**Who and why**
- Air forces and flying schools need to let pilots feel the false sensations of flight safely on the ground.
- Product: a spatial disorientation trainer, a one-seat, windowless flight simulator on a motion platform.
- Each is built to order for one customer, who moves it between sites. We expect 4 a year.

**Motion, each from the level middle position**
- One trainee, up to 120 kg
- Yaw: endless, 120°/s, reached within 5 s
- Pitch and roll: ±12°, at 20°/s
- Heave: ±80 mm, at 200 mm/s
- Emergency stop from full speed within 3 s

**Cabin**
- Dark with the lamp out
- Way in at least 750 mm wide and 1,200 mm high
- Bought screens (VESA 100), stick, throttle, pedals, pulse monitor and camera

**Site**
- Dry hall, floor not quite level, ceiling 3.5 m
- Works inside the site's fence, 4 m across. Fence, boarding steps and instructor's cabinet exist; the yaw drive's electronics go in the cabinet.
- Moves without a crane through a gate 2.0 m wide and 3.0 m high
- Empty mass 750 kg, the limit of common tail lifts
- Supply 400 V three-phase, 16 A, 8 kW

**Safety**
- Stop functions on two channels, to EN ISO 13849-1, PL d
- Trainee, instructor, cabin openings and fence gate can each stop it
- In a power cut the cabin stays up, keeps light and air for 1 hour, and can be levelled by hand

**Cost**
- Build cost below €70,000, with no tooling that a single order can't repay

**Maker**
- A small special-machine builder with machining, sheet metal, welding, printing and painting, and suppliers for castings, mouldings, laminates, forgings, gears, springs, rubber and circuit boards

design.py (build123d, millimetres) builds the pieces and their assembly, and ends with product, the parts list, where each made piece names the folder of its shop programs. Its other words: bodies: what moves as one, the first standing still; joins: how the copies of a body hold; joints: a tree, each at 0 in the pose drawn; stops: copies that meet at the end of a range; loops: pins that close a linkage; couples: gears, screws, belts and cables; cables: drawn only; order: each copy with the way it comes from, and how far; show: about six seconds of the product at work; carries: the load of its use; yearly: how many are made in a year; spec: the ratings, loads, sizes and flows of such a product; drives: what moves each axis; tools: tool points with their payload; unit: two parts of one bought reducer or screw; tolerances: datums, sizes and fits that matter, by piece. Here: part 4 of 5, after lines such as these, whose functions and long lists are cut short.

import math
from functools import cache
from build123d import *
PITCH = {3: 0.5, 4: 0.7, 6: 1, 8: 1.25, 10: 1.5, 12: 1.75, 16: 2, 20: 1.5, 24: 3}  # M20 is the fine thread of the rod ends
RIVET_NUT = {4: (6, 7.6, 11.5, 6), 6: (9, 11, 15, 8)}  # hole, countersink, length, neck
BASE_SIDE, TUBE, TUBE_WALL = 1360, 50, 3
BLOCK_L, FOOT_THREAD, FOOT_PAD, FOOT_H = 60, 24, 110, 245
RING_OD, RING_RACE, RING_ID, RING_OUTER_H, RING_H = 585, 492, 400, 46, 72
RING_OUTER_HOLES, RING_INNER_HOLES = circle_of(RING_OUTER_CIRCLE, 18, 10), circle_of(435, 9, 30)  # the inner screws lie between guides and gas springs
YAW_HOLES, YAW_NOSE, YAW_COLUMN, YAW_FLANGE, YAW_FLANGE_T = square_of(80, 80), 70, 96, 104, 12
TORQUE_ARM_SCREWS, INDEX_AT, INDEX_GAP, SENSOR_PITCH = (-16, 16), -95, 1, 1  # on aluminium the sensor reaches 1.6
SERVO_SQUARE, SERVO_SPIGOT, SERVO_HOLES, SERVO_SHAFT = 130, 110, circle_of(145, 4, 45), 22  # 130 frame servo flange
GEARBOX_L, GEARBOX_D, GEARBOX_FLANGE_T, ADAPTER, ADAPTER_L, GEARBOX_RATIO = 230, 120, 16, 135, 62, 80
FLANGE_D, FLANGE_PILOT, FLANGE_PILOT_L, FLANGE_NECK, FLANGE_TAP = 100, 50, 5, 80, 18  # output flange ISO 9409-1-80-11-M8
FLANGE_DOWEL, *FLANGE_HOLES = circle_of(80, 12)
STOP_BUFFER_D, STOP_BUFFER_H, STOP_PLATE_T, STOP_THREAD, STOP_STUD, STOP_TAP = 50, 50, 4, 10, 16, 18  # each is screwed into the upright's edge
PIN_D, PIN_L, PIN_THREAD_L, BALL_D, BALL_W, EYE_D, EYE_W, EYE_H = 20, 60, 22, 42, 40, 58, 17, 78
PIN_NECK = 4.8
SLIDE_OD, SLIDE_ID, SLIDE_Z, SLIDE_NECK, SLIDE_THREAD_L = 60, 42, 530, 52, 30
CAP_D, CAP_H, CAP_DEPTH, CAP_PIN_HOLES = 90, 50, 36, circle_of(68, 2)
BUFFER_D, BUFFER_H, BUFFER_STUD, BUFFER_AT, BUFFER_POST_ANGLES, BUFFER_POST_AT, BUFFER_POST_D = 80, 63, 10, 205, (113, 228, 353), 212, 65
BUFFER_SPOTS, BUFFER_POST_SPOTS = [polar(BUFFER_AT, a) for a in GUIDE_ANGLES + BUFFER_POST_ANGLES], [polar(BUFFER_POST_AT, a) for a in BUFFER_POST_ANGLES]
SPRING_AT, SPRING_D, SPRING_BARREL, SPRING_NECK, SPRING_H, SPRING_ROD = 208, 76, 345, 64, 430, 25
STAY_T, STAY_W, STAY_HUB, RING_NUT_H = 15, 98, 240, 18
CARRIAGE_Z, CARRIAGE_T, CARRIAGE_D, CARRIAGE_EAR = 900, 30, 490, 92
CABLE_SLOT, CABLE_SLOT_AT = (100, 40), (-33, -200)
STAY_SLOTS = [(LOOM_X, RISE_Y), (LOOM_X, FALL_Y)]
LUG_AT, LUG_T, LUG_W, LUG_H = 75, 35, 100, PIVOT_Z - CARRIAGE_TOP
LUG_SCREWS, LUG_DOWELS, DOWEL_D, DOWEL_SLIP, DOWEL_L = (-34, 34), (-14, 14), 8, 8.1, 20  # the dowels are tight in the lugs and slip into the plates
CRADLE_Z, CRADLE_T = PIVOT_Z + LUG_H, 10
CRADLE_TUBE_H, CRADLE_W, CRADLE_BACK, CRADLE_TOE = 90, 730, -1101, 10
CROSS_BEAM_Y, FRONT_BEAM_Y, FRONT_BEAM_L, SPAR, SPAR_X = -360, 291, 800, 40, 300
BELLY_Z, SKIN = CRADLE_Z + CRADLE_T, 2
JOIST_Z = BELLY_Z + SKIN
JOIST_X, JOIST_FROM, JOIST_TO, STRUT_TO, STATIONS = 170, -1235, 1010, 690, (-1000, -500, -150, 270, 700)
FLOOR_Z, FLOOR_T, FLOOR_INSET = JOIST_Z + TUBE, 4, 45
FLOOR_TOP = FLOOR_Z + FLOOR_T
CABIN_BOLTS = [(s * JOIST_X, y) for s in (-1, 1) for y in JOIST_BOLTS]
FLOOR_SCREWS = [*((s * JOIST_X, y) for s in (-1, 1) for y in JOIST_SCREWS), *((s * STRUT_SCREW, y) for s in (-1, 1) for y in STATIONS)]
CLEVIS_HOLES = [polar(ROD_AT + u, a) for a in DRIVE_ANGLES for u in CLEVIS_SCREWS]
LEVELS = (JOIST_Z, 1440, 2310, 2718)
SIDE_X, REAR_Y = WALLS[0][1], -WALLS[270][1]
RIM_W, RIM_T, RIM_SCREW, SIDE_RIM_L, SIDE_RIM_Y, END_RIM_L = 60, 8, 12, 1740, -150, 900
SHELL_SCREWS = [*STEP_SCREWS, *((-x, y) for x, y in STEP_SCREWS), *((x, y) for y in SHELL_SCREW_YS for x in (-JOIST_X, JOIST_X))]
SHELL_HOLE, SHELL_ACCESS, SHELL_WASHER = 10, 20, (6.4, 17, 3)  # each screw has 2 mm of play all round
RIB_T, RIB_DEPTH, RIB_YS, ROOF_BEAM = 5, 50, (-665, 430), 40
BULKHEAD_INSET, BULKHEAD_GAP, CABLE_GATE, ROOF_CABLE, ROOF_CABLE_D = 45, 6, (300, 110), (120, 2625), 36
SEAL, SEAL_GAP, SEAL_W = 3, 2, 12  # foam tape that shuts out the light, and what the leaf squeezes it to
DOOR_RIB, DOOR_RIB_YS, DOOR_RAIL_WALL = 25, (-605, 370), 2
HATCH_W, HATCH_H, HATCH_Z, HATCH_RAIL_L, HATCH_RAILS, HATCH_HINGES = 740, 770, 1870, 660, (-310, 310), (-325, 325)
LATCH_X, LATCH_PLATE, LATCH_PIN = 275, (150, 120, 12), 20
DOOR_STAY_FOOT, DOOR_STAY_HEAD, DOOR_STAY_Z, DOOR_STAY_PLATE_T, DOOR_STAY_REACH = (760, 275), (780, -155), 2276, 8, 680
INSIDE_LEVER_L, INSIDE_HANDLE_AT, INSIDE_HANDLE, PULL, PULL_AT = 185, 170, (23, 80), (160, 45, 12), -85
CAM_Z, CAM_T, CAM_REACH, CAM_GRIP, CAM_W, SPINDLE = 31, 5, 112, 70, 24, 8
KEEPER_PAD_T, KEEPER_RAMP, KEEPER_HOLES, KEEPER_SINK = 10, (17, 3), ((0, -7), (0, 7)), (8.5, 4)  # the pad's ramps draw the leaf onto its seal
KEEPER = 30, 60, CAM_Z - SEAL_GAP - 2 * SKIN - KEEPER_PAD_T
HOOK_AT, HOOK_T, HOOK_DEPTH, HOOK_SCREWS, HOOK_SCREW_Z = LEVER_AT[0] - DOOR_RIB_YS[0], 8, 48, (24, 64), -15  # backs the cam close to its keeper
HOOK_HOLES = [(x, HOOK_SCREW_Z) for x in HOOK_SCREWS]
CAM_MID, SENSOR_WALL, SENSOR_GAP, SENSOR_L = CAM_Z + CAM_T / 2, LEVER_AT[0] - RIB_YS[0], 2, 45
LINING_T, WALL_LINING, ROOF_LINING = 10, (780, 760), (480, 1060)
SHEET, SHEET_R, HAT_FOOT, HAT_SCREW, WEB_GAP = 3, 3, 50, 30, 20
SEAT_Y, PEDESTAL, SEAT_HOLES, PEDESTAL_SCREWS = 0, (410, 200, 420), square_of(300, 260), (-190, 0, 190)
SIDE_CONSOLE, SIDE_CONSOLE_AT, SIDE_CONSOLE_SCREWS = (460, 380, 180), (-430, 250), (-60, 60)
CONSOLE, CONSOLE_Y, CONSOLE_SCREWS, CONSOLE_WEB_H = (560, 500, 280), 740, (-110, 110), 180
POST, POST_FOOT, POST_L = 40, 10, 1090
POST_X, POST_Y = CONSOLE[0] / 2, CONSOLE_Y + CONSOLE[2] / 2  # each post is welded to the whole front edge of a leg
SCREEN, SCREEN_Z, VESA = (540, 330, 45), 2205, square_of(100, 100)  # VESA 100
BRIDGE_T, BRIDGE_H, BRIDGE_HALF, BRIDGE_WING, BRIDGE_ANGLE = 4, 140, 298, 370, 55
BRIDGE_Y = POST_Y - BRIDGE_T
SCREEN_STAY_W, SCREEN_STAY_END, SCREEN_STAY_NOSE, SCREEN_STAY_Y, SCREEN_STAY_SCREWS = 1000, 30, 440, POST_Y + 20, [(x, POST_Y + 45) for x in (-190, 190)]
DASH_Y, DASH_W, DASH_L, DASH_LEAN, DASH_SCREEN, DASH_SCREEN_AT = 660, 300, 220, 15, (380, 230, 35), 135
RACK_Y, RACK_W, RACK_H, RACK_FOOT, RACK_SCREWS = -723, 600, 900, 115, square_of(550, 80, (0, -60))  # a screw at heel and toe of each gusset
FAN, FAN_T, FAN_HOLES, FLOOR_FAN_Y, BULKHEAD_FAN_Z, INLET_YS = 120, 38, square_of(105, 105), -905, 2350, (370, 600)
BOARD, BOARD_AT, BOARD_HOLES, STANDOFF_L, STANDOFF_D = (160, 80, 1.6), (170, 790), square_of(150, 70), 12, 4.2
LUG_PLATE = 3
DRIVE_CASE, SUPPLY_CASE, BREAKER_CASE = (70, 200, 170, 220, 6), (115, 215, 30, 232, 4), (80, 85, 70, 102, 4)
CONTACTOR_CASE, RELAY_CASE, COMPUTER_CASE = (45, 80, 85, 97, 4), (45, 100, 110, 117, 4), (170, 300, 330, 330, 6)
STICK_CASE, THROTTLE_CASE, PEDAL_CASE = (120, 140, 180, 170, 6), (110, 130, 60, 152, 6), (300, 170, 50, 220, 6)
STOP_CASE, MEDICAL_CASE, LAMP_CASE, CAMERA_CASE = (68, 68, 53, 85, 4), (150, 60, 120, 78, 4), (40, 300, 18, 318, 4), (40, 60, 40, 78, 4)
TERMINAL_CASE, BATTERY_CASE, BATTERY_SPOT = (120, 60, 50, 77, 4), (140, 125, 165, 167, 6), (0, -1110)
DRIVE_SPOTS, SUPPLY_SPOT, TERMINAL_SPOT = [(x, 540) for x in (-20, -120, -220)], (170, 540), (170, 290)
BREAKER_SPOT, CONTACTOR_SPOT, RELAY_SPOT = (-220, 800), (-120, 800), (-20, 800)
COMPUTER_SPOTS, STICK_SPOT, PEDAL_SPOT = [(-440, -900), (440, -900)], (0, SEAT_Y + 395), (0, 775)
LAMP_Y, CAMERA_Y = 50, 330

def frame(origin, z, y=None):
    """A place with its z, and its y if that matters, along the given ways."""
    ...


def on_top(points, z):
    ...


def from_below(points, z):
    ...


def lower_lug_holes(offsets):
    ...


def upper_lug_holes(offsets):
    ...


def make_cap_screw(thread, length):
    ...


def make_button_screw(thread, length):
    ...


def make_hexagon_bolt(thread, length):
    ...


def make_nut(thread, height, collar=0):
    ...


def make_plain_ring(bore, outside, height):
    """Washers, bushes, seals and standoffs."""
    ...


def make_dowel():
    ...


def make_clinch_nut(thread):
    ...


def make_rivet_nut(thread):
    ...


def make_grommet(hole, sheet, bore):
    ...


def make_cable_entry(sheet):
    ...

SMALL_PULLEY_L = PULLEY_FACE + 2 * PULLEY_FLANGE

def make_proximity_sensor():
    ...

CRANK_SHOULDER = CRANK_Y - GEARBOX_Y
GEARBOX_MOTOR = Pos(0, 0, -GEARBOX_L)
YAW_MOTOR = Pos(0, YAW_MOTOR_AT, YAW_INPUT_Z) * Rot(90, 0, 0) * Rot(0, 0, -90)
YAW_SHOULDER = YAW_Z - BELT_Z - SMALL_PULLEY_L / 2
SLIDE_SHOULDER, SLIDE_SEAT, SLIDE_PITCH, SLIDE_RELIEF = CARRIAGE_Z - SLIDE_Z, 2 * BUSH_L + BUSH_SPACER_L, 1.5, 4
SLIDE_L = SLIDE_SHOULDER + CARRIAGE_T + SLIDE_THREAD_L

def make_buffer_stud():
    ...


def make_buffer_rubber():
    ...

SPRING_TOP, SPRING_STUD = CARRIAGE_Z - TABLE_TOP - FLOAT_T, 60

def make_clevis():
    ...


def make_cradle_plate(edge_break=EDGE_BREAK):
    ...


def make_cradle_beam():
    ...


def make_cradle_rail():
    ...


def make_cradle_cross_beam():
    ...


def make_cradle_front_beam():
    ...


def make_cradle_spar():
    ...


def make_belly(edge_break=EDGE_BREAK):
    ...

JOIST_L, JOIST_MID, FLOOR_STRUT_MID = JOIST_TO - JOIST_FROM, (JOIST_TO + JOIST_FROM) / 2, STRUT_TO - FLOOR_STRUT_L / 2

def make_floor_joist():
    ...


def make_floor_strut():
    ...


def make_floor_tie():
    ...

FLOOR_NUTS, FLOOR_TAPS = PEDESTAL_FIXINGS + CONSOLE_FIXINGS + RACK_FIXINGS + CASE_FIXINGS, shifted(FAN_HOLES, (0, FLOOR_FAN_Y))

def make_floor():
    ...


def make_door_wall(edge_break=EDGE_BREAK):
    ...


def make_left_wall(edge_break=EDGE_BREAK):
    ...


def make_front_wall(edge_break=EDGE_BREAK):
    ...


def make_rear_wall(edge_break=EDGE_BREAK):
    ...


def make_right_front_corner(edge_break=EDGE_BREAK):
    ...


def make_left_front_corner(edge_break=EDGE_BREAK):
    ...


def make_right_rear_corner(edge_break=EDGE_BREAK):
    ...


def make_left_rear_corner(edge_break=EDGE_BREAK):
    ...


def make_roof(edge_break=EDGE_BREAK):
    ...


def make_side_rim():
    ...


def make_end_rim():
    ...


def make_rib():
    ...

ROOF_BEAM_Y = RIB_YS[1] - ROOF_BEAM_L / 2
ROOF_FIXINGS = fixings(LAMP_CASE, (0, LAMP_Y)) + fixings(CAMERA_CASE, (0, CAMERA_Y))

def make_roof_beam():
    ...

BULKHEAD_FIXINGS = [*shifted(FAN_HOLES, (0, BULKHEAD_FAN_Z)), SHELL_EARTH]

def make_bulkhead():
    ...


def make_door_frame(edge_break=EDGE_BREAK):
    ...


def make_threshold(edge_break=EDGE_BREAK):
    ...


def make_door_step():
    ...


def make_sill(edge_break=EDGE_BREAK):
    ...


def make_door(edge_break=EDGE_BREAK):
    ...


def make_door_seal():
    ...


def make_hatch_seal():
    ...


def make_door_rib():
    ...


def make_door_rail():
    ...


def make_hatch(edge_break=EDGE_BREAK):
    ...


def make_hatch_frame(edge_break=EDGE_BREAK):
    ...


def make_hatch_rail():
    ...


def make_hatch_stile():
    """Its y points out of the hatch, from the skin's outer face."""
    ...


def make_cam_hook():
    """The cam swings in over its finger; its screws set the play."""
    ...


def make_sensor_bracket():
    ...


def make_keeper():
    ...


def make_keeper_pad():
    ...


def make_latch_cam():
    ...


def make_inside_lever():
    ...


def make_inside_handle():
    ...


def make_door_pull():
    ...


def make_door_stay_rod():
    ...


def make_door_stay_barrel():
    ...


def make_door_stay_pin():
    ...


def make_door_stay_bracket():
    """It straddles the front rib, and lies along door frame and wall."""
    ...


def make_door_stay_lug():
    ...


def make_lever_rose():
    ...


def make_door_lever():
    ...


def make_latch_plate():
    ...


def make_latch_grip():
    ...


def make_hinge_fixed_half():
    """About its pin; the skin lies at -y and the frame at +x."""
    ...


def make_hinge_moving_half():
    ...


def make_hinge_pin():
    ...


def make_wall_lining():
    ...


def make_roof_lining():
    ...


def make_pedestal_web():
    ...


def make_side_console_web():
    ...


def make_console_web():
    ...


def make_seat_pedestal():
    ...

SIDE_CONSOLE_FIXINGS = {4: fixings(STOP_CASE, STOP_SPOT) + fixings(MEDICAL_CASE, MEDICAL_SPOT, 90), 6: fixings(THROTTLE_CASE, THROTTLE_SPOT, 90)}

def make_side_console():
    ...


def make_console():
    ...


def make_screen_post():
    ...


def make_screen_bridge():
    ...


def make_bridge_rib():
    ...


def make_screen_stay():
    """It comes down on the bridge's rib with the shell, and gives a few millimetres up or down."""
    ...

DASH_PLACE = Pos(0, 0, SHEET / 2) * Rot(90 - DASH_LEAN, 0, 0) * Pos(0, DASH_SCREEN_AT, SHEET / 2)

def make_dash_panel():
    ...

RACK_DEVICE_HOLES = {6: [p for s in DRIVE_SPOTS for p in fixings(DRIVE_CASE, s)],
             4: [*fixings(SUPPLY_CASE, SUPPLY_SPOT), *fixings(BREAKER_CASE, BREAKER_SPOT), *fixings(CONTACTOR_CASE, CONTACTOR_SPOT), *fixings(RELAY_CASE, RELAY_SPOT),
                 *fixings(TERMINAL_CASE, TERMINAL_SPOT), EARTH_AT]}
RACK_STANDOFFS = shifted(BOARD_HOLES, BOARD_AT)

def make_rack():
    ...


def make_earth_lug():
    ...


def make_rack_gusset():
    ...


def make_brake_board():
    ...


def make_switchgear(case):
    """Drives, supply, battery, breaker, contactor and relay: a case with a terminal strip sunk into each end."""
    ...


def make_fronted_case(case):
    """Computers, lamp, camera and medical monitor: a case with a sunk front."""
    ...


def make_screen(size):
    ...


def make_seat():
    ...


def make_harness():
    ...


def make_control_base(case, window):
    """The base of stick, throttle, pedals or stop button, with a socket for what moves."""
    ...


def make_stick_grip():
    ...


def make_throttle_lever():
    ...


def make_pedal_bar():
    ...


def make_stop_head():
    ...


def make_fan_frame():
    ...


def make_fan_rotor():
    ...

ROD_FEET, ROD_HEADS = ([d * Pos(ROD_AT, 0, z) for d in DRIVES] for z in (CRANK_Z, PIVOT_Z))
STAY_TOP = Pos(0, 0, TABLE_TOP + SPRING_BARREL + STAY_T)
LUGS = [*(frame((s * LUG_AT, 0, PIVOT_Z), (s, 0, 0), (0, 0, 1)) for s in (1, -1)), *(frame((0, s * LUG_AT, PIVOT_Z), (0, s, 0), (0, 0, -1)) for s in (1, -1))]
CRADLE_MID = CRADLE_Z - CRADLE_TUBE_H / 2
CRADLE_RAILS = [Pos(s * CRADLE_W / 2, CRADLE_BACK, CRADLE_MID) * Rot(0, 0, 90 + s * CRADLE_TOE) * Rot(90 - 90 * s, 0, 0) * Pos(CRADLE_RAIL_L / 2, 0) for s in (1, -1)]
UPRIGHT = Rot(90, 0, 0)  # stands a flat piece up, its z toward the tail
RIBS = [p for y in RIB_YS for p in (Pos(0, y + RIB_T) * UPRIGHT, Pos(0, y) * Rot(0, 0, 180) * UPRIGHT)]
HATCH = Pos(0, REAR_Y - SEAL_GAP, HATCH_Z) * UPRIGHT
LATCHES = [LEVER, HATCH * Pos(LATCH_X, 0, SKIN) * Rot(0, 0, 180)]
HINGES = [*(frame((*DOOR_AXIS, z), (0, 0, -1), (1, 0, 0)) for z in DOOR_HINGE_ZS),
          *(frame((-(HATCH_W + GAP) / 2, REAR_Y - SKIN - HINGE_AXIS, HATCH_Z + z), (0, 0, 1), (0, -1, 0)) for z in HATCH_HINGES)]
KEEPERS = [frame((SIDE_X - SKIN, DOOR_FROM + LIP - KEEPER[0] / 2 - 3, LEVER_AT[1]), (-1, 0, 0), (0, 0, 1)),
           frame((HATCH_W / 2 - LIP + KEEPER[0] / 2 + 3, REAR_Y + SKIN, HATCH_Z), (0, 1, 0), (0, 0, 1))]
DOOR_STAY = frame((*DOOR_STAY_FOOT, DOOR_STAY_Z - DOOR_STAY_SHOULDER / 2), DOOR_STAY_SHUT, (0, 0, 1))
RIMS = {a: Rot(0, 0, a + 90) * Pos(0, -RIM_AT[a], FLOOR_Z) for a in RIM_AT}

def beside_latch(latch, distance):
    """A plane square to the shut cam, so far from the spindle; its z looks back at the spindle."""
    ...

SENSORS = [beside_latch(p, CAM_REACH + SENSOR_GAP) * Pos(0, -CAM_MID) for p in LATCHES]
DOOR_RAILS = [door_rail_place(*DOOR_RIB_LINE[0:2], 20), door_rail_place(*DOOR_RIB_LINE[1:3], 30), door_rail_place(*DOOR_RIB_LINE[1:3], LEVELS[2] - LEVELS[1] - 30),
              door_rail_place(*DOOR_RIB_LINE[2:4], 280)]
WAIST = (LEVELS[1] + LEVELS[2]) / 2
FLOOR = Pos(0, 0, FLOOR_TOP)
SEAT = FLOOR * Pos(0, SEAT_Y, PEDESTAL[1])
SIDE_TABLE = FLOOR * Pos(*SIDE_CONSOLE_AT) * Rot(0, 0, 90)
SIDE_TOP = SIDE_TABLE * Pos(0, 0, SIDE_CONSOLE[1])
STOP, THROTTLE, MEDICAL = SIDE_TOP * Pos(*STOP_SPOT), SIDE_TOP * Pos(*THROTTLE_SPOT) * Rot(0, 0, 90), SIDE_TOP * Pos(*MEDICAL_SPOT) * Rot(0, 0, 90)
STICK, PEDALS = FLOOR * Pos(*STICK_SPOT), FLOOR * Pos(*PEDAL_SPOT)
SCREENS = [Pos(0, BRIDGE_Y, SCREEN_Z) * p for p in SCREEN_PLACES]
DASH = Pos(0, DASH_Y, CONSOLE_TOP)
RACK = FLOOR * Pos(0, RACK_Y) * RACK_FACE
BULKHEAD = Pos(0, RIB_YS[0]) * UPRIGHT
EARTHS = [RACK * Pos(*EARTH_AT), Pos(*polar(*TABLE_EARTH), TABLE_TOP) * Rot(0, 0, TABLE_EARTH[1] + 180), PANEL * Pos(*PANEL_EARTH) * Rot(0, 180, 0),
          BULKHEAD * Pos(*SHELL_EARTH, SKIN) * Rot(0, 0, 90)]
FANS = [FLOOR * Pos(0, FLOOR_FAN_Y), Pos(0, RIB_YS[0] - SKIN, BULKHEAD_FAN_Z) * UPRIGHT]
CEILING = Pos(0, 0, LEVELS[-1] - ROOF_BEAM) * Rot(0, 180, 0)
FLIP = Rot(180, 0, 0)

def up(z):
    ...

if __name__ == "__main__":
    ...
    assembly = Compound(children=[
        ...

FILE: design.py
        *[p * frame((x, -LUG_H - DOWEL_L / 2, LUG_T / 2), (0, 1, 0)) * make_dowel() for p in LUGS for x in LUG_DOWELS],  # Lug dowel
        *[p * make_cap_screw(12, 50) for p in from_below(lower_lug_holes(LUG_SCREWS), CARRIAGE_Z)],  # Lower lug screw
        *[p * make_cap_screw(12, 30) for p in on_top(upper_lug_holes(LUG_SCREWS), BELLY_Z)],  # Upper lug screw, thread lock
        *[p * make_clevis() for p in ROD_HEADS],  # Clevis
        *[p * make_cap_screw(12, 30) for p in on_top(CLEVIS_HOLES, BELLY_Z)],  # Clevis screw, thread lock
        up(CRADLE_Z) * make_cradle_plate(),  # Cradle plate-1
        Pos(0, CRADLE_BACK, CRADLE_MID) * make_cradle_beam(),  # Cradle beam-1
        *[p * make_cradle_rail() for p in CRADLE_RAILS],  # Cradle rail
        Pos(0, CROSS_BEAM_Y, CRADLE_MID) * make_cradle_cross_beam(),  # Cradle cross beam-1
        Pos(0, FRONT_BEAM_Y, CRADLE_Z - TUBE / 2) * make_cradle_front_beam(),  # Cradle front beam-1
        *[Pos(x, (CROSS_BEAM_Y + FRONT_BEAM_Y) / 2, CRADLE_Z - SPAR / 2) * Rot(0, 0, 90) * make_cradle_spar() for x in (-SPAR_X, SPAR_X)],  # Cradle spar
        *[p * make_buffer_stud() for p in from_below(BUFFER_SPOTS, CRADLE_Z)],  # Tilt buffer stud
        *[p * make_buffer_rubber() for p in from_below(BUFFER_SPOTS, CRADLE_Z)],  # Tilt buffer

        up(BELLY_Z) * make_belly(),  # Belly-1
        *[Pos(x, JOIST_MID, JOIST_Z + TUBE / 2) * Rot(0, 0, 90) * make_floor_joist() for x in (-JOIST_X, JOIST_X)],  # Floor joist
        *[Pos(0, y, JOIST_Z + TUBE / 2) * make_floor_tie() for y in STATIONS],  # Floor tie
        *[Pos(0, y, JOIST_Z + TUBE / 2) * Rot(0, 0, a) * Pos(FLOOR_STRUT_MID, 0) * make_floor_strut() for a in (180, 0) for y in STATIONS],  # Floor strut
        *[p * make_plain_ring(10.5, 20, 2) for p in on_top(CABIN_BOLTS, JOIST_Z + TUBE_WALL)],  # Cabin washer
        *[p * make_cap_screw(10, 20) for p in on_top(CABIN_BOLTS, JOIST_Z + TUBE_WALL + 2)],  # Cabin screw, thread lock
        up(FLOOR_Z) * make_floor(),  # Floor-1
        *[p * make_cable_entry(FLOOR_T) for p in (Pos(*CABLE_SLOT_AT, FLOOR_Z), *(STAY_TOP * Pos(*s) for s in STAY_SLOTS))],  # Cable entry
        Pos(*CABLE_SLOT_AT, CRADLE_Z) * make_cable_entry(CRADLE_T + SKIN),  # Cradle cable entry-1
        *[p * make_clinch_nut(6) for p in from_below(FLOOR_NUTS, FLOOR_Z)],  # Clinch nut
        *[p * make_rivet_nut(6) for p in on_top(FLOOR_SCREWS, FLOOR_Z)],  # Rivet nut
        *[p * make_button_screw(6, 20) for p in on_top(FLOOR_SCREWS, FLOOR_TOP)],  # Floor screw, thread lock

        make_door_wall(),  # Door wall-1
        Rot(0, 0, 36) * make_right_front_corner(),  # Right front corner-1
        Rot(0, 0, 90) * make_front_wall(),  # Front wall-1
        Rot(0, 0, 144) * make_left_front_corner(),  # Left front corner-1
        Rot(0, 0, 180) * make_left_wall(),  # Left wall-1
        Rot(0, 0, 225) * make_left_rear_corner(),  # Left rear corner-1
        Rot(0, 0, 270) * make_rear_wall(),  # Rear wall-1
        Rot(0, 0, 315) * make_right_rear_corner(),  # Right rear corner-1
        up(LEVELS[-1]) * make_roof(),  # Roof-1
        RIMS[180] * Pos(-SIDE_RIM_Y, 0) * make_side_rim(),  # Side rim-1
        *[RIMS[a] * make_end_rim() for a in (270, 90)],  # End rim
        *[p * make_rib() for p in RIBS],  # Rib
        Pos(0, ROOF_BEAM_Y, LEVELS[-1] - ROOF_BEAM / 2) * Rot(0, 0, 90) * make_roof_beam(),  # Roof beam-1
        BULKHEAD * make_bulkhead(),  # Bulkhead-1
        BULKHEAD * Pos(*ROOF_CABLE) * make_grommet(ROOF_CABLE_D, SKIN, 13),  # Bulkhead grommet-1
        *[p * make_plain_ring(*SHELL_WASHER) for p in from_below(SHELL_SCREWS, FLOOR_Z - TUBE_WALL)],  # Shell washer
        *[p * up(SHELL_WASHER[2]) * make_button_screw(6, 14) for p in from_below(SHELL_SCREWS, FLOOR_Z - TUBE_WALL)],  # Shell screw, thread lock
        make_door_frame(),  # Door frame-1
        make_threshold(),  # Threshold-1
        make_sill(),  # Sill-1
        up(FLOOR_Z) * make_door_step(),  # Door step-1
        make_door(),  # Door-1
        *[Pos(0, y + RIB_T) * UPRIGHT * make_door_rib() for y in DOOR_RIB_YS],  # Door rib
        *[p * make_door_rail() for p in DOOR_RAILS],  # Door rail
        DOOR_RAILS[1] * Pos(PULL_AT, 0, DOOR_RIB / 2) * make_door_pull(),  # Door pull-1

        Pos(*DOOR_STAY_HEAD, DOOR_STAY_Z) * make_door_stay_lug(),  # Door stay lug-1
        up(DOOR_STAY_Z) * make_door_stay_bracket(),  # Door stay bracket-1
        DOOR_STAY * make_door_stay_rod(),  # Door stay rod-1
        DOOR_STAY * make_door_stay_barrel(),  # Door stay barrel-1
        *[p * make_door_stay_pin() for p in from_below((DOOR_STAY_FOOT, DOOR_STAY_HEAD), DOOR_STAY_Z)],  # Door stay pin
        make_door_seal(),  # Door seal-1
        HATCH * up(-SEAL_GAP - SKIN) * make_hatch_frame(),  # Hatch frame-1
        HATCH * up(-SEAL_GAP) * make_hatch_seal(),  # Hatch seal-1
        HATCH * make_hatch(),  # Hatch-1
        *[HATCH * Pos(0, y, -DOOR_RIB / 2) * make_hatch_rail() for y in HATCH_RAILS],  # Hatch rail
        *[beside_latch(HATCH * Rot(0, 0, a) * Pos(-LATCH_X, 0, SKIN), HOOK_AT) * make_hatch_stile() for a in (180, 0)],  # Hatch stile
        *[p * make_hinge_fixed_half() for p in HINGES],  # Hinge fixed half
        *[p * make_hinge_moving_half() for p in HINGES],  # Hinge moving half
        *[Pos(p.position) * make_hinge_pin() for p in HINGES],  # Hinge pin
        *[p * make_keeper() for p in KEEPERS],  # Keeper
        *[p * up(KEEPER[2]) * make_keeper_pad() for p in KEEPERS],  # Keeper pad
        *[p * q * make_button_screw(4, 16) for p in KEEPERS for q in on_top(KEEPER_HOLES, KEEPER[2] + KEEPER_PAD_T - KEEPER_SINK[1])],  # Keeper screw, thread lock
        LATCHES[0] * make_lever_rose(),  # Lever rose-1
        LATCHES[0] * make_door_lever(),  # Door lever-1
        LATCHES[1] * make_latch_plate(),  # Latch plate-1
        LATCHES[1] * make_latch_grip(),  # Latch grip-1
        *[p * up(-SKIN) * FLIP * make_nut(20, 10) for p in LATCHES],  # Latch nut
        LATCHES[0] * up(-CAM_Z - CAM_T) * make_inside_lever(),  # Inside lever-1
        LATCHES[0] * Pos(INSIDE_HANDLE_AT, 0, -CAM_Z - CAM_T) * FLIP * make_inside_handle(),  # Inside handle-1
        LATCHES[0] * Pos(INSIDE_HANDLE_AT, 0, -CAM_Z) * make_button_screw(6, 16),  # Handle screw, thread lock-1
        LATCHES[1] * up(-CAM_Z - CAM_T) * make_latch_cam(),  # Latch cam-1
        *[p * up(-CAM_Z - CAM_T) * FLIP * make_plain_ring(4.3, 12, 1) for p in LATCHES],  # Cam washer
        *[p * up(-CAM_Z - CAM_T - 1) * FLIP * make_button_screw(4, 10) for p in LATCHES],  # Cam screw, thread lock
        *[beside_latch(p, HOOK_AT + HOOK_T) * make_cam_hook() for p in LATCHES],  # Cam hook
        *[beside_latch(p, HOOK_AT) * q * make_button_screw(6, 12) for p in LATCHES for q in on_top(HOOK_HOLES, RIB_T)],  # Hook screw, thread lock
        beside_latch(LATCHES[1], SENSOR_WALL) * make_sensor_bracket(),  # Sensor bracket-1
        *[p * make_proximity_sensor() for p in SENSORS],  # Door sensor
        beside_latch(LATCHES[0], SENSOR_WALL) * Pos(0, -CAM_MID) * FLIP * make_nut(12, 6),  # Sensor nut-2
        beside_latch(LATCHES[1], SENSOR_WALL) * Pos(0, -CAM_MID) * FLIP * make_nut(12, 6),  # Sensor nut-3
        *[frame((x, -40, WAIST), (-x, 0, 0), (0, 0, 1)) * make_wall_lining() for x in (SIDE_X + SEAL_GAP, -SIDE_X)],  # Wall lining
        *[Pos(s * (ROOF_BEAM + ROOF_LINING[0] / 2), ROOF_BEAM_Y, LEVELS[-1] - LINING_T) * make_roof_lining() for s in (1, -1)],  # Roof lining

        FLOOR * Pos(0, SEAT_Y) * make_seat_pedestal(),  # Seat pedestal-1
        FLOOR * Pos(0, SEAT_Y + PEDESTAL[2] / 2 - HAT_FOOT) * UPRIGHT * make_pedestal_web(),  # Pedestal web-1
        SEAT * make_seat(),  # Seat-1
        SEAT * make_harness(),  # Harness-1
        *[SEAT * p * make_hexagon_bolt(8, 12) for p in from_below(SEAT_HOLES, -SHEET)],  # Seat bolt, thread lock
        SIDE_TABLE * make_side_console(),  # Side console-1
        SIDE_TABLE * Pos(0, WEB_GAP - SIDE_CONSOLE[2] / 2) * UPRIGHT * make_side_console_web(),  # Side console web-1
        FLOOR * Pos(0, CONSOLE_Y) * make_console(),  # Console-1
        FLOOR * Pos(0, POST_Y - WEB_GAP) * UPRIGHT * make_console_web(),  # Console web-1
        *[FLOOR * Pos(x, POST_Y + POST / 2, POST_FOOT + POST_L / 2) * Rot(0, 90, 0) * make_screen_post() for x in (-POST_X, POST_X)],  # Screen post
        Pos(0, BRIDGE_Y, SCREEN_Z) * make_screen_bridge(),  # Screen bridge-1
        Pos(0, BRIDGE_Y, SCREEN_Z - SHEET) * make_bridge_rib(),  # Bridge rib-1
        up(SCREEN_Z) * make_screen_stay(),  # Screen stay-1
        *[p * make_plain_ring(*SHELL_WASHER) for p in from_below(SCREEN_STAY_SCREWS, SCREEN_Z - SHEET)],  # Shell washer
        *[p * up(SHELL_WASHER[2]) * make_button_screw(6, 14) for p in from_below(SCREEN_STAY_SCREWS, SCREEN_Z - SHEET)],  # Shell screw, thread lock
        DASH * make_dash_panel(),  # Dash panel-1
        *[p * make_screen(SCREEN) for p in SCREENS],  # View screen
        DASH * DASH_PLACE * make_screen(DASH_SCREEN),  # Instrument screen-1
        *[p * q * make_button_screw(4, 10) for p in SCREENS for q in from_below(VESA, -BRIDGE_T)],  # Screen screw
        *[DASH * DASH_PLACE * q * make_button_screw(4, 10) for q in from_below(VESA, -SHEET)],  # Screen screw
        STICK * make_control_base(STICK_CASE, 24),  # Stick base-1
        STICK * up(STICK_CASE[2]) * make_stick_grip(),  # Stick grip-1
        PEDALS * make_control_base(PEDAL_CASE, 30),  # Pedal base-1
        PEDALS * up(PEDAL_CASE[2]) * make_pedal_bar(),  # Pedal bar-1
        THROTTLE * make_control_base(THROTTLE_CASE, 16),  # Throttle base-1
        THROTTLE * up(THROTTLE_CASE[2]) * make_throttle_lever(),  # Throttle lever-1
        STOP * make_control_base(STOP_CASE, 22),  # Stop button box-1
        STOP * up(STOP_CASE[2]) * make_stop_head(),  # Stop button-1
        MEDICAL * make_fronted_case(MEDICAL_CASE),  # Medical monitor-1
        *[SIDE_TOP * p * make_button_screw(6, 12) for p in on_top(SIDE_CONSOLE_FIXINGS[6], LUG_PLATE)],  # Throttle screw, thread lock
        *[SIDE_TOP * p * make_button_screw(4, 10) for p in on_top(SIDE_CONSOLE_FIXINGS[4], LUG_PLATE)],  # Side console screw
        *[FLOOR * Pos(*s) * make_fronted_case(COMPUTER_CASE) for s in COMPUTER_SPOTS],  # Computer
        FLOOR * Pos(*BATTERY_SPOT) * Rot(0, 0, 90) * make_switchgear(BATTERY_CASE),  # Battery-1
        *[FLOOR * p * make_button_screw(6, 12) for p in on_top(FLOOR_NUTS, SHEET)],  # Equipment screw, thread lock
        FLOOR * Pos(0, RACK_Y) * make_rack(),  # Rack-1
        *[FLOOR * frame((x + SHEET / 2, RACK_Y, SHEET), (-1, 0, 0), (0, 0, 1)) * make_rack_gusset() for x in (10 - RACK_W / 2, RACK_W / 2 - 10)],  # Rack gusset
        *[RACK * Pos(*s) * make_switchgear(DRIVE_CASE) for s in DRIVE_SPOTS],  # Servo drive
        RACK * Pos(*SUPPLY_SPOT) * make_switchgear(SUPPLY_CASE),  # Power supply-1
        RACK * Pos(*BREAKER_SPOT) * make_switchgear(BREAKER_CASE),  # Circuit breaker-1
        RACK * Pos(*CONTACTOR_SPOT) * make_switchgear(CONTACTOR_CASE),  # Contactor-1
        RACK * Pos(*RELAY_SPOT) * make_switchgear(RELAY_CASE),  # Safety relay-1
        RACK * Pos(*TERMINAL_SPOT) * make_switchgear(TERMINAL_CASE),  # Terminal block-1
        *[RACK * p * make_button_screw(6, 12) for p in on_top(RACK_DEVICE_HOLES[6], LUG_PLATE)],  # Drive screw, thread lock
        *[RACK * p * make_button_screw(4, 10) for p in on_top(RACK_DEVICE_HOLES[4][:-1], LUG_PLATE)],  # Switchgear screw
        *[p * make_earth_lug() for p in EARTHS],  # Earth lug
        *[p * up(1) * make_button_screw(4, 10) for p in EARTHS],  # Earth screw
        *[RACK * p * make_plain_ring(3, STANDOFF_D, STANDOFF_L) for p in on_top(RACK_STANDOFFS, -SHEET)],  # Standoff
        RACK * Pos(*BOARD_AT, STANDOFF_L - SHEET) * make_brake_board(),  # Brake board-1
        *[RACK * p * make_cap_screw(3, 8) for p in on_top(RACK_STANDOFFS, STANDOFF_L - SHEET + BOARD[2])],  # Board screw
        *[SIDE_TOP * p * make_clinch_nut(6) for p in from_below(SIDE_CONSOLE_FIXINGS[6], -SHEET)],  # Clinch nut
        *[RACK * p * make_clinch_nut(6) for p in from_below(RACK_DEVICE_HOLES[6], -SHEET)],  # Clinch nut
        *[p * make_clinch_nut(6) for p in on_top(SCREEN_STAY_SCREWS, SCREEN_Z + SHEET)],  # Clinch nut
        *[BULKHEAD * p * make_clinch_nut(4) for p in from_below(BULKHEAD_FIXINGS, 0)],  # Small clinch nut
        *[SIDE_TOP * p * make_clinch_nut(4) for p in from_below(SIDE_CONSOLE_FIXINGS[4], -SHEET)],  # Small clinch nut
        *[RACK * p * make_clinch_nut(4) for p in from_below(RACK_DEVICE_HOLES[4], -SHEET)],  # Small clinch nut
        *[CEILING * p * make_rivet_nut(4) for p in on_top(ROOF_FIXINGS, 0)],  # Roof rivet nut
        *[p * make_fan_frame() for p in FANS],  # Fan frame
        *[p * make_fan_rotor() for p in FANS],  # Fan rotor
        *[p * q * make_cap_screw(4, 45) for p in FANS for q in on_top(FAN_HOLES, FAN_T)],  # Fan screw
        CEILING * Pos(0, LAMP_Y) * make_fronted_case(LAMP_CASE),  # Cabin lamp-1
        CEILING * Pos(0, CAMERA_Y) * make_fronted_case(CAMERA_CASE),  # Camera-1
        *[CEILING * p * make_button_screw(4, 16) for p in on_top(ROOF_FIXINGS, LUG_PLATE)],  # Ceiling screw
    ])


# ---- The product
def point(place, x=0, y=0, z=0):
    return [round(v, 3) for v in (place * Pos(x, y, z)).position]


def way(place, x=0, y=0, z=1):
    return [round(v, 6) for v in (place * Pos(x, y, z)).position - place.position]


def of(name, *numbers):
    return [f"{name}-{n}" for n in numbers]


def run(name, last, first=1):
    return of(name, *range(first, last + 1))


def made(material, finish, *names, **more):
    return {name: {"folder": name.lower().replace(" ", "_"), "material": material, "finish": finish, **more} for name in names}


def standard(code, *names):
    return {name: {"bought": code} for name in names}


def unit(bought, material, finish, grams, threads=None, **more):
    return {"bought": bought, "material": material, "finish": finish, "grams": grams, **({"threads": threads} if threads else {}), **more}


def tapped(places, thread, depth, pitch=None, male=False):
    return [{"male": male, "d": thread, "pitch": pitch or PITCH[thread], "from": point(p), "to": point(p, z=-depth)} for p in places]


def stud(thread, z0, z1, pitch=None):
    return tapped([up(z1)], thread, z1 - z0, pitch, True)


def rivet_nut(thread, grams):
    length, neck = RIVET_NUT[thread][2:]
    return unit(f"blind rivet nut M{thread}, countersunk head, sheet 1.5-4, steel", "zinc steel", "zinc steel", grams, tapped([up(-neck)], thread, length - neck))


STEEL, STRONG_STEEL, SHEET_ALLOY, PLATE_ALLOY, TUBE_ALLOY = "mild steel S235", "structural steel S355", "aluminium 5052-H32", "aluminium 6061-T6", "aluminium 6063-T6"
FRAME_GREY, DECK_GREY, SHELL_GREY, BLACK, BLUE, MOTOR_GREY = "#a39d95 paint", "#6c6c6a paint", "#c9c9c9 paint", "#141414 paint", "#12307a paint", "#303030 paint"
SERVO = "AC servo motor, 130 frame, 400 V 2 kW, 6.4 N m, 19 N m peak, 3000 rpm, 10 N m spring brake with hand release, hollow multi-turn encoder, winding socket"
YAW_SERVO = "AC servo motor, 130 frame, 400 V 1 kW, 3.2 N m, 9.6 N m peak, 3000 rpm, 4 N m spring brake with hand release, hollow multi-turn encoder, winding socket"
GEARBOX = "planetary gearbox 80:1, 130 frame, 480 N m, 900 N m peak, output flange ISO 9409-1-80-11-M8 on sealed taper roller bearings"
YAW_GEARBOX = "right-angle planetary gearbox 30:1, 115 frame, 200 N m, 320 N m peak, sealed taper roller output bearings"
SLEWING_RING = "four-point ball slewing ring bearing 400 x 585 x 72, sealed"
SLIP_RING = "drum slip ring, 24 ways, 400 V 20 A and Ethernet, 100 rpm"
ROD_END = "wide-angle rod end M20 x 1.5, male, bore 20, tilts 28 deg, 42 kN"
GAS_SPRING = "flanged gas spring 25/76, stroke 250, 1500 N, with filling valve"
DOOR_GAS_STAY = "gas spring 8/19 with eyes, stroke 250, 200 N, damped end"
TILT_BUFFER = "rubber stop buffer 80 x 63, stud M12, 25 kN"
CRANK_BUFFER = "polyurethane stop buffer 50 x 50, 92 Shore A, stud M10, 18 kN"
CASTOR = "heavy swivel castor, top plate 100 x 85, 100 x 32 polyurethane, 300 kg"
TAPER_BEARING = "taper roller bearing 30207, 35 x 72 x 18.25"
HINGE = "weld-on aluminium barrel hinge 18 x 100 for a drive-in 8 mm pin, 60 kg a pair"
HATCH_LOCK = "quarter-turn latch with key lock, plate 150 x 120, 8 mm spindle"
AXIAL_FAN = "axial fan 120 x 120 x 38, 24 V 9 W, 185 m3/h"
STOP_BUTTON = "emergency stop button in a box with fixing lugs, two breaking contacts"
ADAPTER_THREADS = from_below(SERVO_HOLES, 0)
LATCH_THREADS, SPINDLE_THREADS = stud(20, 1 - CAM_Z, 0), tapped([up(0.2 - CAM_Z - CAM_T) * FLIP], 4, 11.8)
VESA_THREADS = tapped(from_below(VESA, 0), 4, 10)

PIECES = {
    **made(STEEL, FRAME_GREY, "Base rail", "Base beam", "Base tie", "Base strut", "Foot block", "Socket panel"),
    **made(STRONG_STEEL, DECK_GREY, "Deck", "Corner plate", "Outrigger", "Outrigger sleeve"),
    **made(STEEL, DECK_GREY, "Ring seat", "Yaw plate", "Tension block"),
    **made(STEEL, "zinc steel", "Torque arm", "Bracket foot", "Bracket upright", "Bracket gusset", "Bearing cover", "Latch cam", "Inside lever"),
    **made(STRONG_STEEL, "zinc steel", "Height target"),
    **made("steel C45", "zinc steel", "Crank", "Crank stop pin", "End washer"),
    **made("steel C45", "blackened steel", "Guide foot"),
    **made("hardened shaft steel", "ground steel", "Guide shaft"),
    **made(STRONG_STEEL, "#707070 paint", "Guide tube", threads=stud(SLIDE_NECK, SLIDE_L - SLIDE_THREAD_L, SLIDE_L, SLIDE_PITCH)),
    **made(PLATE_ALLOY, "#4a4f50 paint", "Guide cap", threads=tapped([FLIP], SLIDE_NECK, CAP_DEPTH - SLIDE_RELIEF, SLIDE_PITCH)),
    **made(PLATE_ALLOY, "aluminium", "Yaw hub", "Turntable", "Carriage", "Spring stay", "Bush spacer"),
    **made(SHEET_ALLOY, "aluminium", "Loom plate"),
    **made("aluminium 7075-T6", "#1c1c1c paint", "Push rod", "Pivot lug", "Clevis"),
    **made("alloy steel 42CrMo4", "blackened steel", "Cross", "Trunnion"),
    **made(STRONG_STEEL, BLACK, "Cradle plate", "Cradle beam", "Cradle rail", "Cradle cross beam", "Cradle front beam", "Cradle spar"),
    **made(SHEET_ALLOY, SHELL_GREY, "Door wall", "Right front corner", "Front wall", "Left front corner", "Left wall", "Left rear corner", "Rear wall", "Right rear corner", "Door",
           "Sill", "Hatch", "Belly"),
    **made(SHEET_ALLOY, "#858585 paint", "Roof"),
    **made(SHEET_ALLOY, BLACK, "Rib", "Bulkhead", "Door frame", "Threshold", "Door rib", "Hatch frame", "Floor", "Seat pedestal", "Side console", "Console", "Screen bridge",
           "Dash panel"),
    **made(SHEET_ALLOY, "aluminium", "Rack", "Rack gusset"),
    **made(TUBE_ALLOY, BLACK, "Floor joist", "Floor tie", "Floor strut", "Side rim", "End rim", "Roof beam", "Door rail", "Hatch rail", "Screen post"),
    **made(PLATE_ALLOY, BLACK, "Keeper", "Buffer post"),
    **made(SHEET_ALLOY, BLACK, "Door step", "Hatch stile", "Cam hook", "Sensor bracket", "Pedestal web", "Side console web", "Console web", "Door stay bracket",
           "Door stay lug"),
    **made("acetal (POM)", "black plastic", "Keeper pad"), **made("PA12", "black plastic", "Cable guard"),
    **made("foam", "black foam", "Wall lining", "Roof lining"),
    **made("FR4", "green", "Brake board"),
    **made(SHEET_ALLOY, BLACK, "Bridge rib", "Screen stay"),
    **standard("ISO4762 M3x8", "Board screw"), **standard("ISO4762 M4x45", "Fan screw"),
    **standard("ISO4762 M6x16", "Slip ring screw", "Sensor screw", "Loom screw, thread lock", "Target screw, thread lock", "Cover screw, thread lock"),
    **standard("ISO4762 M8x25", "Motor screw", "Guide foot screw", "Gas spring screw"),
    **standard("ISO4762 M8x30", "Yaw screw"), **standard("ISO4762 M10x30", "Pulley screw"),
    **standard("ISO4762 M8x50", "Crank screw, thread lock"),  # class 12.9: by friction they carry 1500 N m
    **standard("ISO4762 M10x45", "Hub screw", "Buffer post screw"),
    **standard("ISO4762 M10x20", "Cabin screw, thread lock"), **standard("ISO4762 M10x25", "Gearbox screw"),
    **standard("ISO4762 M12x30", "Bracket screw", "Upper lug screw, thread lock", "Clevis screw, thread lock"), **standard("ISO4762 M12x40", "Turntable screw"),
    **standard("ISO4762 M12x50", "Lower lug screw", "Crank stop screw, thread lock"), **standard("ISO4762 M12x60", "Ring screw"),
    **standard("ISO4762 M12x70", "Trunnion screw, thread lock"),
    **standard("ISO7380 M4x10", "Cam screw, thread lock", "Screen screw", "Side console screw", "Switchgear screw", "Earth screw"),
    **standard("ISO7380 M4x16", "Ceiling screw", "Keeper screw, thread lock"), **standard("ISO7380 M6x16", "Handle screw, thread lock"),
    **standard("ISO7380 M6x14", "Shell screw, thread lock"),
    **standard("ISO7380 M6x12", "Hook screw, thread lock", "Throttle screw, thread lock", "Equipment screw, thread lock",
               "Drive screw, thread lock"), **standard("ISO7380 M6x20", "Floor screw, thread lock", "Torque arm screw, thread lock"),
    **standard("ISO10642 M12x30", "End screw, thread lock", "Guide shaft screw, thread lock"),
    **standard("ISO4017 M8x12", "Castor bolt, thread lock", "Seat bolt, thread lock"), **standard("ISO4017 M10x50", "Tension screw"),
    **standard("ISO4017 M12x80", "Outrigger bolt"),
    **standard("ISO4035 M10", "Tension nut"), **standard("ISO4035 M24", "Foot nut"),
    **standard("ISO4035 M20x1.5", "Socket nut", "Rod lock nut", "Latch nut"), **standard("ISO7040 M12", "Outrigger nut"),
    **standard("ISO7089 M8", "Yaw washer"), **standard("ISO7089 M10", "Cabin washer"), **standard("ISO7089 M16", "Rod pin washer"),
    **standard("ISO2338 8x20", "Lug dowel"), **standard("CLINCH M6", "Clinch nut"), **standard("CLINCH M4", "Small clinch nut"), **standard("ISO4035 M12x1", "Sensor nut"),
    **standard("STANDOFF M3x12", "Standoff"),
    "Rivet nut": rivet_nut(6, 3.6), "Base rivet nut": rivet_nut(6, 3.6), "Roof rivet nut": rivet_nut(4, 1.3),
    "Cam washer": unit("large washer ISO 7093 M4, 4.3 x 12 x 1", "zinc steel", "zinc steel", 0.8),
    "Shell washer": unit("thick washer DIN 7349 M6, 6.4 x 17 x 3", "zinc steel", "zinc steel", 4.6),
    "Gas spring washer": unit("large washer ISO 7093 M16, 17 x 50 x 3, stainless", "stainless steel", "stainless steel", 41),
    "Thrust washer": unit("composite thrust washer 22 x 38 x 1.5", "mild steel strip with sintered bronze and PTFE lining", "tin-plated steel", 8),
    "Door stay pin": unit("shoulder screw 8 x 10, M6, ISO 7379, 12.9", "alloy steel 12.9", "blackened steel", 11, stud(6, -11, -2)),
    "Key": unit("parallel key DIN6885 A 12 x 8 x 40, steel C45", "steel C45", "bright steel", 28),
    "Rod pin": unit("shoulder screw 20 x 60, M16, ISO 7379, 12.9", "alloy steel 12.9", "blackened steel", 247.6, stud(16, -PIN_THREAD_L, -PIN_NECK)),
    **{name: unit("all-metal lock nut DIN 980 M16, class 10", "steel", "zinc steel", 33, tapped([up(16)], 16, 16)) for name in ("Rod pin nut", "Gas spring nut")},
    "Pivot shim": unit("shim ring DIN 988, 25 x 35, 0.5 thick or as the preload asks", "steel", "bright steel", 1.8),
    "Deck grommet": unit("split rubber grommet, hole 40, plate 4, cable 12", "rubber", "black rubber", 18),
    "Bulkhead grommet": unit("split rubber grommet, hole 36, sheet 2, two cables", "rubber", "black rubber", 4),
    "Cable entry": unit("split cable entry block 100 x 40 with strain relief, 6 ways", "rubber", "black rubber", 60),
    "Cradle cable entry": unit("split cable entry block 100 x 40 with strain relief, 6 ways, for a wall of 12", "rubber", "black rubber", 85),
    "Earth lug": unit("tinned earthing ring lug for an M4 screw and 2.5 mm2 wire", "copper", "tin", 1.5),
    **{name: unit("soft self-adhesive open-cell polyurethane foam tape 12 x 3, 3 kPa at 40 % compression", "foam", "black foam", grams) for name, grams in (("Door seal", 8), ("Hatch seal", 5))},
    "Terminal block": unit("finger-safe fused terminal block, 230 V 10 A, 24 ways with earth and a network feed-through", "PA6", "grey plastic", 350),
    "Socket": unit("M23 hybrid motor panel socket, male pins, keyed, 630 V 28 A, M20 x 1.5 mounting thread", "brass", "nickel", 80, stud(20, -18, 0)),
    "Mains inlet": unit("M28 panel inlet, male, 5 poles, keyed, 400 V 16 A, M20 x 1.5 mounting thread", "brass", "nickel", 110, stud(20, -18, 0)),
    "Signal socket": unit("M17 signal socket, female, 22 poles, keyed, 48 V, M20 x 1.5 mounting thread", "brass", "nickel", 65, stud(20, -18, 0)),
    "Levelling foot": unit("steel levelling foot M24 x 220, base 110, 2000 kg", "zinc steel", "zinc steel", 1500, stud(FOOT_THREAD, 24, FOOT_H - 14)),
    "Castor plate": unit(CASTOR, "steel", "black steel", 350), "Castor fork": unit(CASTOR, "steel", "black steel", 380),
    "Castor wheel": unit(CASTOR, "polyurethane on iron", "#5a1712 plastic", 650),
    "Slewing outer ring": unit(SLEWING_RING, "alloy steel 42CrMo4", "black steel", 26000),
    "Slewing inner ring": unit(SLEWING_RING, "alloy steel 42CrMo4", "black steel", 30000, tapped(on_top(RING_INNER_HOLES, RING_H), 12, 24)),
    "Large pulley": unit("timing pulley 8M, 144 teeth, 36 mm belt, bore 100", "aluminium 6061", "aluminium", 3800),
    "Small pulley": unit("timing pulley 8M, 36 teeth, 36 mm belt, bore 40, keyway", "steel C45", "black steel", 1650),
    "Belt": unit("timing belt 8M, 8 mm pitch, 36 wide, carbon cords, endless, 1792 long, 224 teeth", "rubber", "black rubber", 300, flexible=True),
    "Yaw gearbox housing": unit(YAW_GEARBOX, "steel", BLUE, 8500,
                                tapped(on_top(YAW_HOLES, YAW_FLANGE_T), 8, YAW_FLANGE_T) + tapped([YAW_MOTOR * p for p in ADAPTER_THREADS], 8, 16)),
    "Yaw gearbox output": unit(YAW_GEARBOX, "steel", "bright steel", 4000, tapped([up(YAW_SHOULDER + SMALL_PULLEY_L - 1)], 12, 24)),
    "Yaw gearbox input": unit(YAW_GEARBOX, "steel", "bright steel", 700),
    "Gearbox housing": unit(GEARBOX, "steel", BLUE, 9000, tapped(on_top(SERVO_HOLES, 0), 10, GEARBOX_FLANGE_T) + tapped([GEARBOX_MOTOR * p for p in ADAPTER_THREADS], 8, 16)),
    "Gearbox output": unit(GEARBOX, "steel", "bright steel", 5500, tapped(on_top(FLANGE_HOLES, CRANK_SHOULDER), 8, FLANGE_TAP)),
    "Gearbox input": unit(GEARBOX, "steel", "bright steel", 700),
    "Servo motor stator": unit(SERVO, "aluminium", MOTOR_GREY, 7500), "Servo motor rotor": unit(SERVO, "steel", "bright steel", 2800),
    "Yaw motor stator": unit(YAW_SERVO, "aluminium", MOTOR_GREY, 6800), "Yaw motor rotor": unit(YAW_SERVO, "steel", "bright steel", 2400),
    "Slip ring housing": unit(SLIP_RING, "aluminium", "#0c0c0c paint", 1600), "Slip ring shaft": unit(SLIP_RING, "aluminium", "aluminium", 1300),
    "Index sensor": unit("inductive sensor M12 x 1, 24 V, 4 mm range", "brass", "nickel", 25, stud(12, -SENSOR_L, 0, SENSOR_PITCH)),
    "Door sensor": unit("fail-safe inductive sensor M12 x 1, 24 V, 4 mm range, two safe outputs", "brass", "nickel", 30, stud(12, -SENSOR_L, 0, SENSOR_PITCH)),
    "Height sensor": unit("laser distance sensor, IO-Link, 24 V, 800 mm range", "ABS", "#24408c plastic", 90),
    "Rod end body": unit(ROD_END, "steel", "black steel", 330, stud(20, -EYE_H, -31)), "Rod end ball": unit(ROD_END, "bearing steel", "chrome", 190),
    "Gas spring barrel": unit(GAS_SPRING, "steel", "#0f3d70 paint", 5200, stud(SPRING_NECK, SPRING_BARREL, SPRING_H, 2)),
    "Gas spring rod": unit(GAS_SPRING, "steel", "chrome", 1700, stud(16, SPRING_TOP, SPRING_TOP + SPRING_STUD)),
    "Ring nut": unit("slotted ring nut M64 x 2", "steel", "zinc steel", 310, tapped([up(RING_NUT_H)], SPRING_NECK, RING_NUT_H, 2)),
    # Wrapped bushes and shaft seals are sold a little over size, and are drawn as they sit
    "Guide bush": unit("wrapped composite bush 40 x 44 x 40", "mild steel strip with sintered bronze and PTFE lining", "tin-plated steel", 79),
    "Tilt buffer stud": unit(TILT_BUFFER, "zinc steel", "zinc steel", 125, stud(12, -BUFFER_STUD, 0)), "Tilt buffer": unit(TILT_BUFFER, "rubber", "black rubber", 340),
    "Heave bumper": unit("polyurethane bumper ring 39 x 60 x 40, 92 Shore A", "TPU", "black rubber", 78),
    "Crank stop tyre": unit("polyurethane bush 28 x 40 x 20, 92 Shore A", "TPU", "black rubber", 15),
    "Crank buffer stud, thread lock": unit(CRANK_BUFFER, "zinc steel", "zinc steel", 70, stud(STOP_THREAD, -STOP_STUD, 0)),
    "Crank buffer": unit(CRANK_BUFFER, "TPU", "grey rubber", 108),
    "Pivot seal": unit("rotary shaft seal 35 x 62 x 7, type A, NBR", "rubber NBR", "black rubber", 22),
    "Pivot bearing outer ring": unit(TAPER_BEARING, "bearing steel 100Cr6", "ground steel", 106),
    "Pivot bearing inner ring": unit(TAPER_BEARING, "bearing steel 100Cr6", "ground steel", 214),
    "Hinge fixed half": unit(f"{HINGE}, frame part", "aluminium 6061", BLACK, 45), "Hinge moving half": unit(f"{HINGE}, leaf part", "aluminium 6061", BLACK, 35),
    "Hinge pin": unit("headed hinge pin 8 x 100, stainless", "stainless steel", "black steel", 43),
    "Lever rose": unit("quarter-turn lever handle with return, 8 mm spindle", "zinc", BLACK, 220, LATCH_THREADS),
    "Door lever": unit("quarter-turn lever handle with return, 8 mm spindle", "zinc", BLACK, 380, SPINDLE_THREADS),
    "Inside handle": unit("photoluminescent handle 23 x 80 with an M6 insert", "PA6", "#d4e8a8 plastic", 45, tapped([FLIP], 6, 14)),
    "Door pull": unit("weld-on aluminium bow handle 160 x 45, bar 12", "aluminium 6061", BLACK, 72),
    "Door stay rod": unit(DOOR_GAS_STAY, "steel", "chrome", 160), "Door stay barrel": unit(DOOR_GAS_STAY, "steel", BLACK, 240),
    "Latch plate": unit(HATCH_LOCK, "PA6-GF30", "black plastic", 260, LATCH_THREADS),
    "Latch grip": unit(HATCH_LOCK, "zinc", BLACK, 190, SPINDLE_THREADS),
    "Seat": unit("bucket seat with four-point harness", "upholstered glass-fibre shell", "#2a2d33 fabric", 9500, tapped(from_below(SEAT_HOLES, 0), 8, 14)),
    "Harness": unit("bucket seat with four-point harness", "webbing", "#8a1c18 fabric", 900),
    "View screen": unit("24 inch monitor, 230 V 30 W, VESA 100", "ABS", "black plastic", 3600, VESA_THREADS),
    "Instrument screen": unit("15.6 inch touch monitor, 230 V 15 W, VESA 100", "ABS", "black plastic", 2200, VESA_THREADS),
    "Stick base": unit("flight stick, USB", "aluminium", BLACK, 2600), "Stick grip": unit("flight stick, USB", "zinc", "#303030 plastic", 1100),
    "Pedal base": unit("rudder pedals, USB", "steel", BLACK, 3200), "Pedal bar": unit("rudder pedals, USB", "aluminium", "aluminium", 1800),
    "Throttle base": unit("throttle quadrant, USB", "aluminium", BLACK, 1200), "Throttle lever": unit("throttle quadrant, USB", "ABS", "#303030 plastic", 250),
    "Stop button box": unit(STOP_BUTTON, "PC", "yellow plastic", 160), "Stop button": unit(STOP_BUTTON, "PA6", "red plastic", 20),
    "Medical monitor": unit("ECG and pulse monitor, USB, 5 W", "ABS", "white plastic", 900),
    "Computer": unit("industrial computer, 230 V 350 W, with IO-Link ports and open-collector outputs", "steel", "#3a3d40 paint", 7500),
    "Servo drive": unit("servo drive 3 x 400 V, 6 A, 18 A peak, 24 V logic, safe torque off, braking resistor, finger-safe plugs", "aluminium", "#45484c plastic", 2200),
    "Power supply": unit("switching power supply with battery backup and charger, fixing lugs, 230 V to 24 V 8.8 A, 200 W, finger-safe", "aluminium", "aluminium", 900),
    "Battery": unit("sealed lead-acid backup battery module 24 V 9 Ah, fused, in a steel holder with fixing lugs", "steel", "dark grey paint", 6000),
    "Circuit breaker": unit("circuit breaker, 3 poles and neutral, 400 V 16 A, with earth terminal, finger-safe", "PA6", "light grey plastic", 480),
    "Contactor": unit("contactor, 3 poles, 400 V 25 A, coil 24 V, mirror contact, finger-safe", "PA6", "grey plastic", 480),
    "Safety relay": unit("configurable safety relay 24 V, 20 safe inputs, 4 safe outputs, 4 safe contacts, timers, monitored reset", "PA6", "yellow plastic", 380),
    "Fan frame": unit(AXIAL_FAN, "PBT-GF30", "black plastic", 150),
    "Fan rotor": unit(AXIAL_FAN, "PBT-GF30", "dark grey plastic", 100),
    "Cabin lamp": unit("LED cabin lamp 24 V 6 W", "aluminium", "white plastic", 180),
    "Camera": unit("infrared camera with microphone and speaker, USB, 3 W", "ABS", "black plastic", 120),
}

WALL_COPIES = ["Door wall-1", "Right front corner-1", "Front wall-1", "Left front corner-1", "Left wall-1", "Left rear corner-1", "Rear wall-1", "Right rear corner-1"]
THREE = (1, 2, 3)


def each(names, *numbers):
    return [f"{name}-{n}" for name in names for n in numbers]


CRANK_STOP_PARTS = ["Crank stop pin", "Crank stop tyre", "Crank stop screw, thread lock"]
CRANK_BUFFER_PARTS = ["Crank buffer stud, thread lock", "Crank buffer"]


def crank_screws(n):
    return run("Crank screw, thread lock", len(FLANGE_HOLES) * n, len(FLANGE_HOLES) * (n - 1) + 1)


def crank_bodies(n):
    return {f"crank {n}": [*each(["Gearbox output", "Crank", *CRANK_STOP_PARTS, "Rod end ball", "Rod pin", "Rod pin washer", "Rod pin nut"], n), *crank_screws(n)],
            f"rotor {n}": each(["Servo motor rotor", "Gearbox input"], n),
            f"rod {n}": [f"Push rod-{n}", *each(["Rod end body", "Rod lock nut"], n, n + 3)]}


LUG_PARTS = ["Pivot lug", "Pivot seal", "Pivot bearing outer ring", "Bearing cover"]
LATCH_PARTS = ["Cam washer", "Cam screw, thread lock"]
KEEPER_PARTS = [["Keeper pad-1", *run("Keeper screw, thread lock", 2)], ["Keeper pad-2", *run("Keeper screw, thread lock", 4, 3)]]
BODIES = {
    "base": ["Deck-1"],
    **{f"castor {part} {n}": [f"Castor {part}-{n}"] for part in ("fork", "wheel") for n in range(1, 5)},
    "yaw pulley": ["Yaw gearbox output-1", "Small pulley-1", *each(["Key", "End washer", "End screw, thread lock"], 1)],
    "yaw rotor": ["Yaw motor rotor-1", "Yaw gearbox input-1"],
    "turntable": [*each(["Turntable", "Slewing inner ring", "Yaw hub", "Large pulley", "Slip ring housing", "Height sensor", "Spring stay"], 1),
                  *each(["Bracket foot", "Bracket upright", "Bracket gusset", "Gearbox housing", "Servo motor stator", "Slip ring screw", "Guide foot", "Guide shaft",
                         "Guide shaft screw, thread lock", "Heave bumper", "Gas spring barrel", "Ring nut"], *THREE),
                  *each(["Bracket screw", "Gearbox screw", "Motor screw", "Guide foot screw", "Gas spring screw"], *range(1, 13)), *run("Turntable screw", 9),
                  *run("Hub screw", 6), *run("Pulley screw", 6), *run("Sensor screw", 2), "Earth lug-2", "Earth screw-2",
                  "Loom plate-1", *run("Cable entry", 3, 2), *run("Loom screw, thread lock", 2), *each(CRANK_BUFFER_PARTS, *range(1, 7))],
    **crank_bodies(1), **crank_bodies(2), **crank_bodies(3),
    "carriage": ["Carriage-1", "Height target-1", *run("Target screw, thread lock", 2), *run("Guide bush", 6), *each(LUG_PARTS, 1, 2), *run("Cover screw, thread lock", 6),
                 *each(["Lug dowel", "Lower lug screw"], 1, 2, 3, 4), "Cable guard-1", *run("Thrust washer", 6), *run("Gas spring washer", 6),
                 *each(["Guide tube", "Bush spacer", "Guide cap", "Gas spring rod", "Gas spring nut", "Buffer post", "Buffer post screw"], *THREE)],
    "cross": ["Cross-1", *each(["Pivot shim", "Trunnion", "Trunnion screw, thread lock", "Pivot bearing inner ring"], 1, 2, 3, 4)],

    "cabin": [*each(LUG_PARTS, 3, 4), *run("Cover screw, thread lock", 12, 7), *run("Lug dowel", 8, 5),
              *each(["Rod end ball", "Rod pin", "Rod pin washer", "Rod pin nut"], 4, 5, 6), *WALL_COPIES,
              *each(["Cradle plate", "Cradle beam", "Belly", "Floor", "Roof", "Roof beam", "Bulkhead", "Door frame", "Threshold", "Sill", "Door seal", "Hatch frame", "Hatch seal",
                     "Door step", "Sensor bracket", "Pedestal web", "Side console web", "Console web", "Seat pedestal", "Seat", "Harness", "Side console", "Console",
                     "Screen bridge", "Dash panel", "Instrument screen", "Stick base", "Stick grip", "Pedal base", "Pedal bar", "Throttle base", "Throttle lever",
                     "Stop button box", "Stop button", "Medical monitor",
                     "Cable entry", "Bulkhead grommet", "Terminal block", "Earth lug", "Earth screw", "Rack", "Power supply", "Circuit breaker", "Contactor", "Safety relay",
                     "Brake board", "Cabin lamp", "Camera", "Battery", "Cradle cross beam", "Cradle front beam", "Cradle cable entry", "Side rim", "Door stay bracket",
                     "Door stay pin", "Bridge rib", "Screen stay"], 1),
              *each(["Cradle rail", "Cradle spar", "Floor joist", "End rim", "Keeper", "Roof lining", "Screen post", "Throttle screw, thread lock", "Computer", "Rack gusset",
                     "Fan frame", "Fan rotor"], 1, 2),
              *each(["Clevis", "View screen", "Servo drive"], *THREE), "Wall lining-2", "Sensor nut-2", "Sensor nut-3", *run("Door sensor", 2), *run("Floor tie", 5),
              *KEEPER_PARTS[0], *KEEPER_PARTS[1], "Earth lug-4", "Earth screw-4", *run("Clinch nut", 38), *run("Small clinch nut", 20),
              *each(["Upper lug screw, thread lock", "Rib", "Hinge fixed half", "Hinge pin", "Roof rivet nut", "Seat bolt, thread lock", "Side console screw", "Standoff",
                     "Board screw",
                     "Ceiling screw"], 1, 2, 3, 4),
              *each(["Clevis screw, thread lock", "Drive screw, thread lock", "Tilt buffer stud", "Tilt buffer"], *range(1, 7)), *run("Fan screw", 8),
              *each(["Switchgear screw", "Floor strut", "Cabin washer", "Cabin screw, thread lock"], *range(1, 11)),
              *run("Rivet nut", 18), *run("Floor screw, thread lock", 18), *run("Shell screw, thread lock", 16), *run("Shell washer", 16), *run("Screen screw", 16),
              *run("Equipment screw, thread lock", 28)],
    "door": ["Door-1", *run("Door rib", 2), *run("Door rail", 4), *run("Hinge moving half", 2), "Lever rose-1", "Latch nut-1", "Wall lining-1",
             "Cam hook-1", *run("Hook screw, thread lock", 2), "Door pull-1", "Door stay lug-1", "Door stay pin-2"],
    "door lever": each(["Door lever", "Inside lever", "Inside handle", "Handle screw, thread lock", *LATCH_PARTS], 1),
    "door stay rod": ["Door stay rod-1"],
    "door stay barrel": ["Door stay barrel-1"],
    "hatch": ["Hatch-1", *run("Hatch rail", 2), *run("Hinge moving half", 4, 3), "Latch plate-1", "Latch nut-2",
              *run("Hatch stile", 2), "Cam hook-2", *run("Hook screw, thread lock", 4, 3)],
    "hatch grip": ["Latch grip-1", "Latch cam-1", *each(LATCH_PARTS, 2)],
}


def joined(kind, first, *others):
    return [[first, other, kind] for other in others]


SIDE_CONSOLE_NUTS = [*run("Clinch nut", 30, 29), *run("Small clinch nut", 9, 6)]
RACK_NUTS = [*run("Clinch nut", 36, 31), *run("Small clinch nut", 20, 10)]
SCREEN_STAY_NUTS = run("Clinch nut", 38, 37)
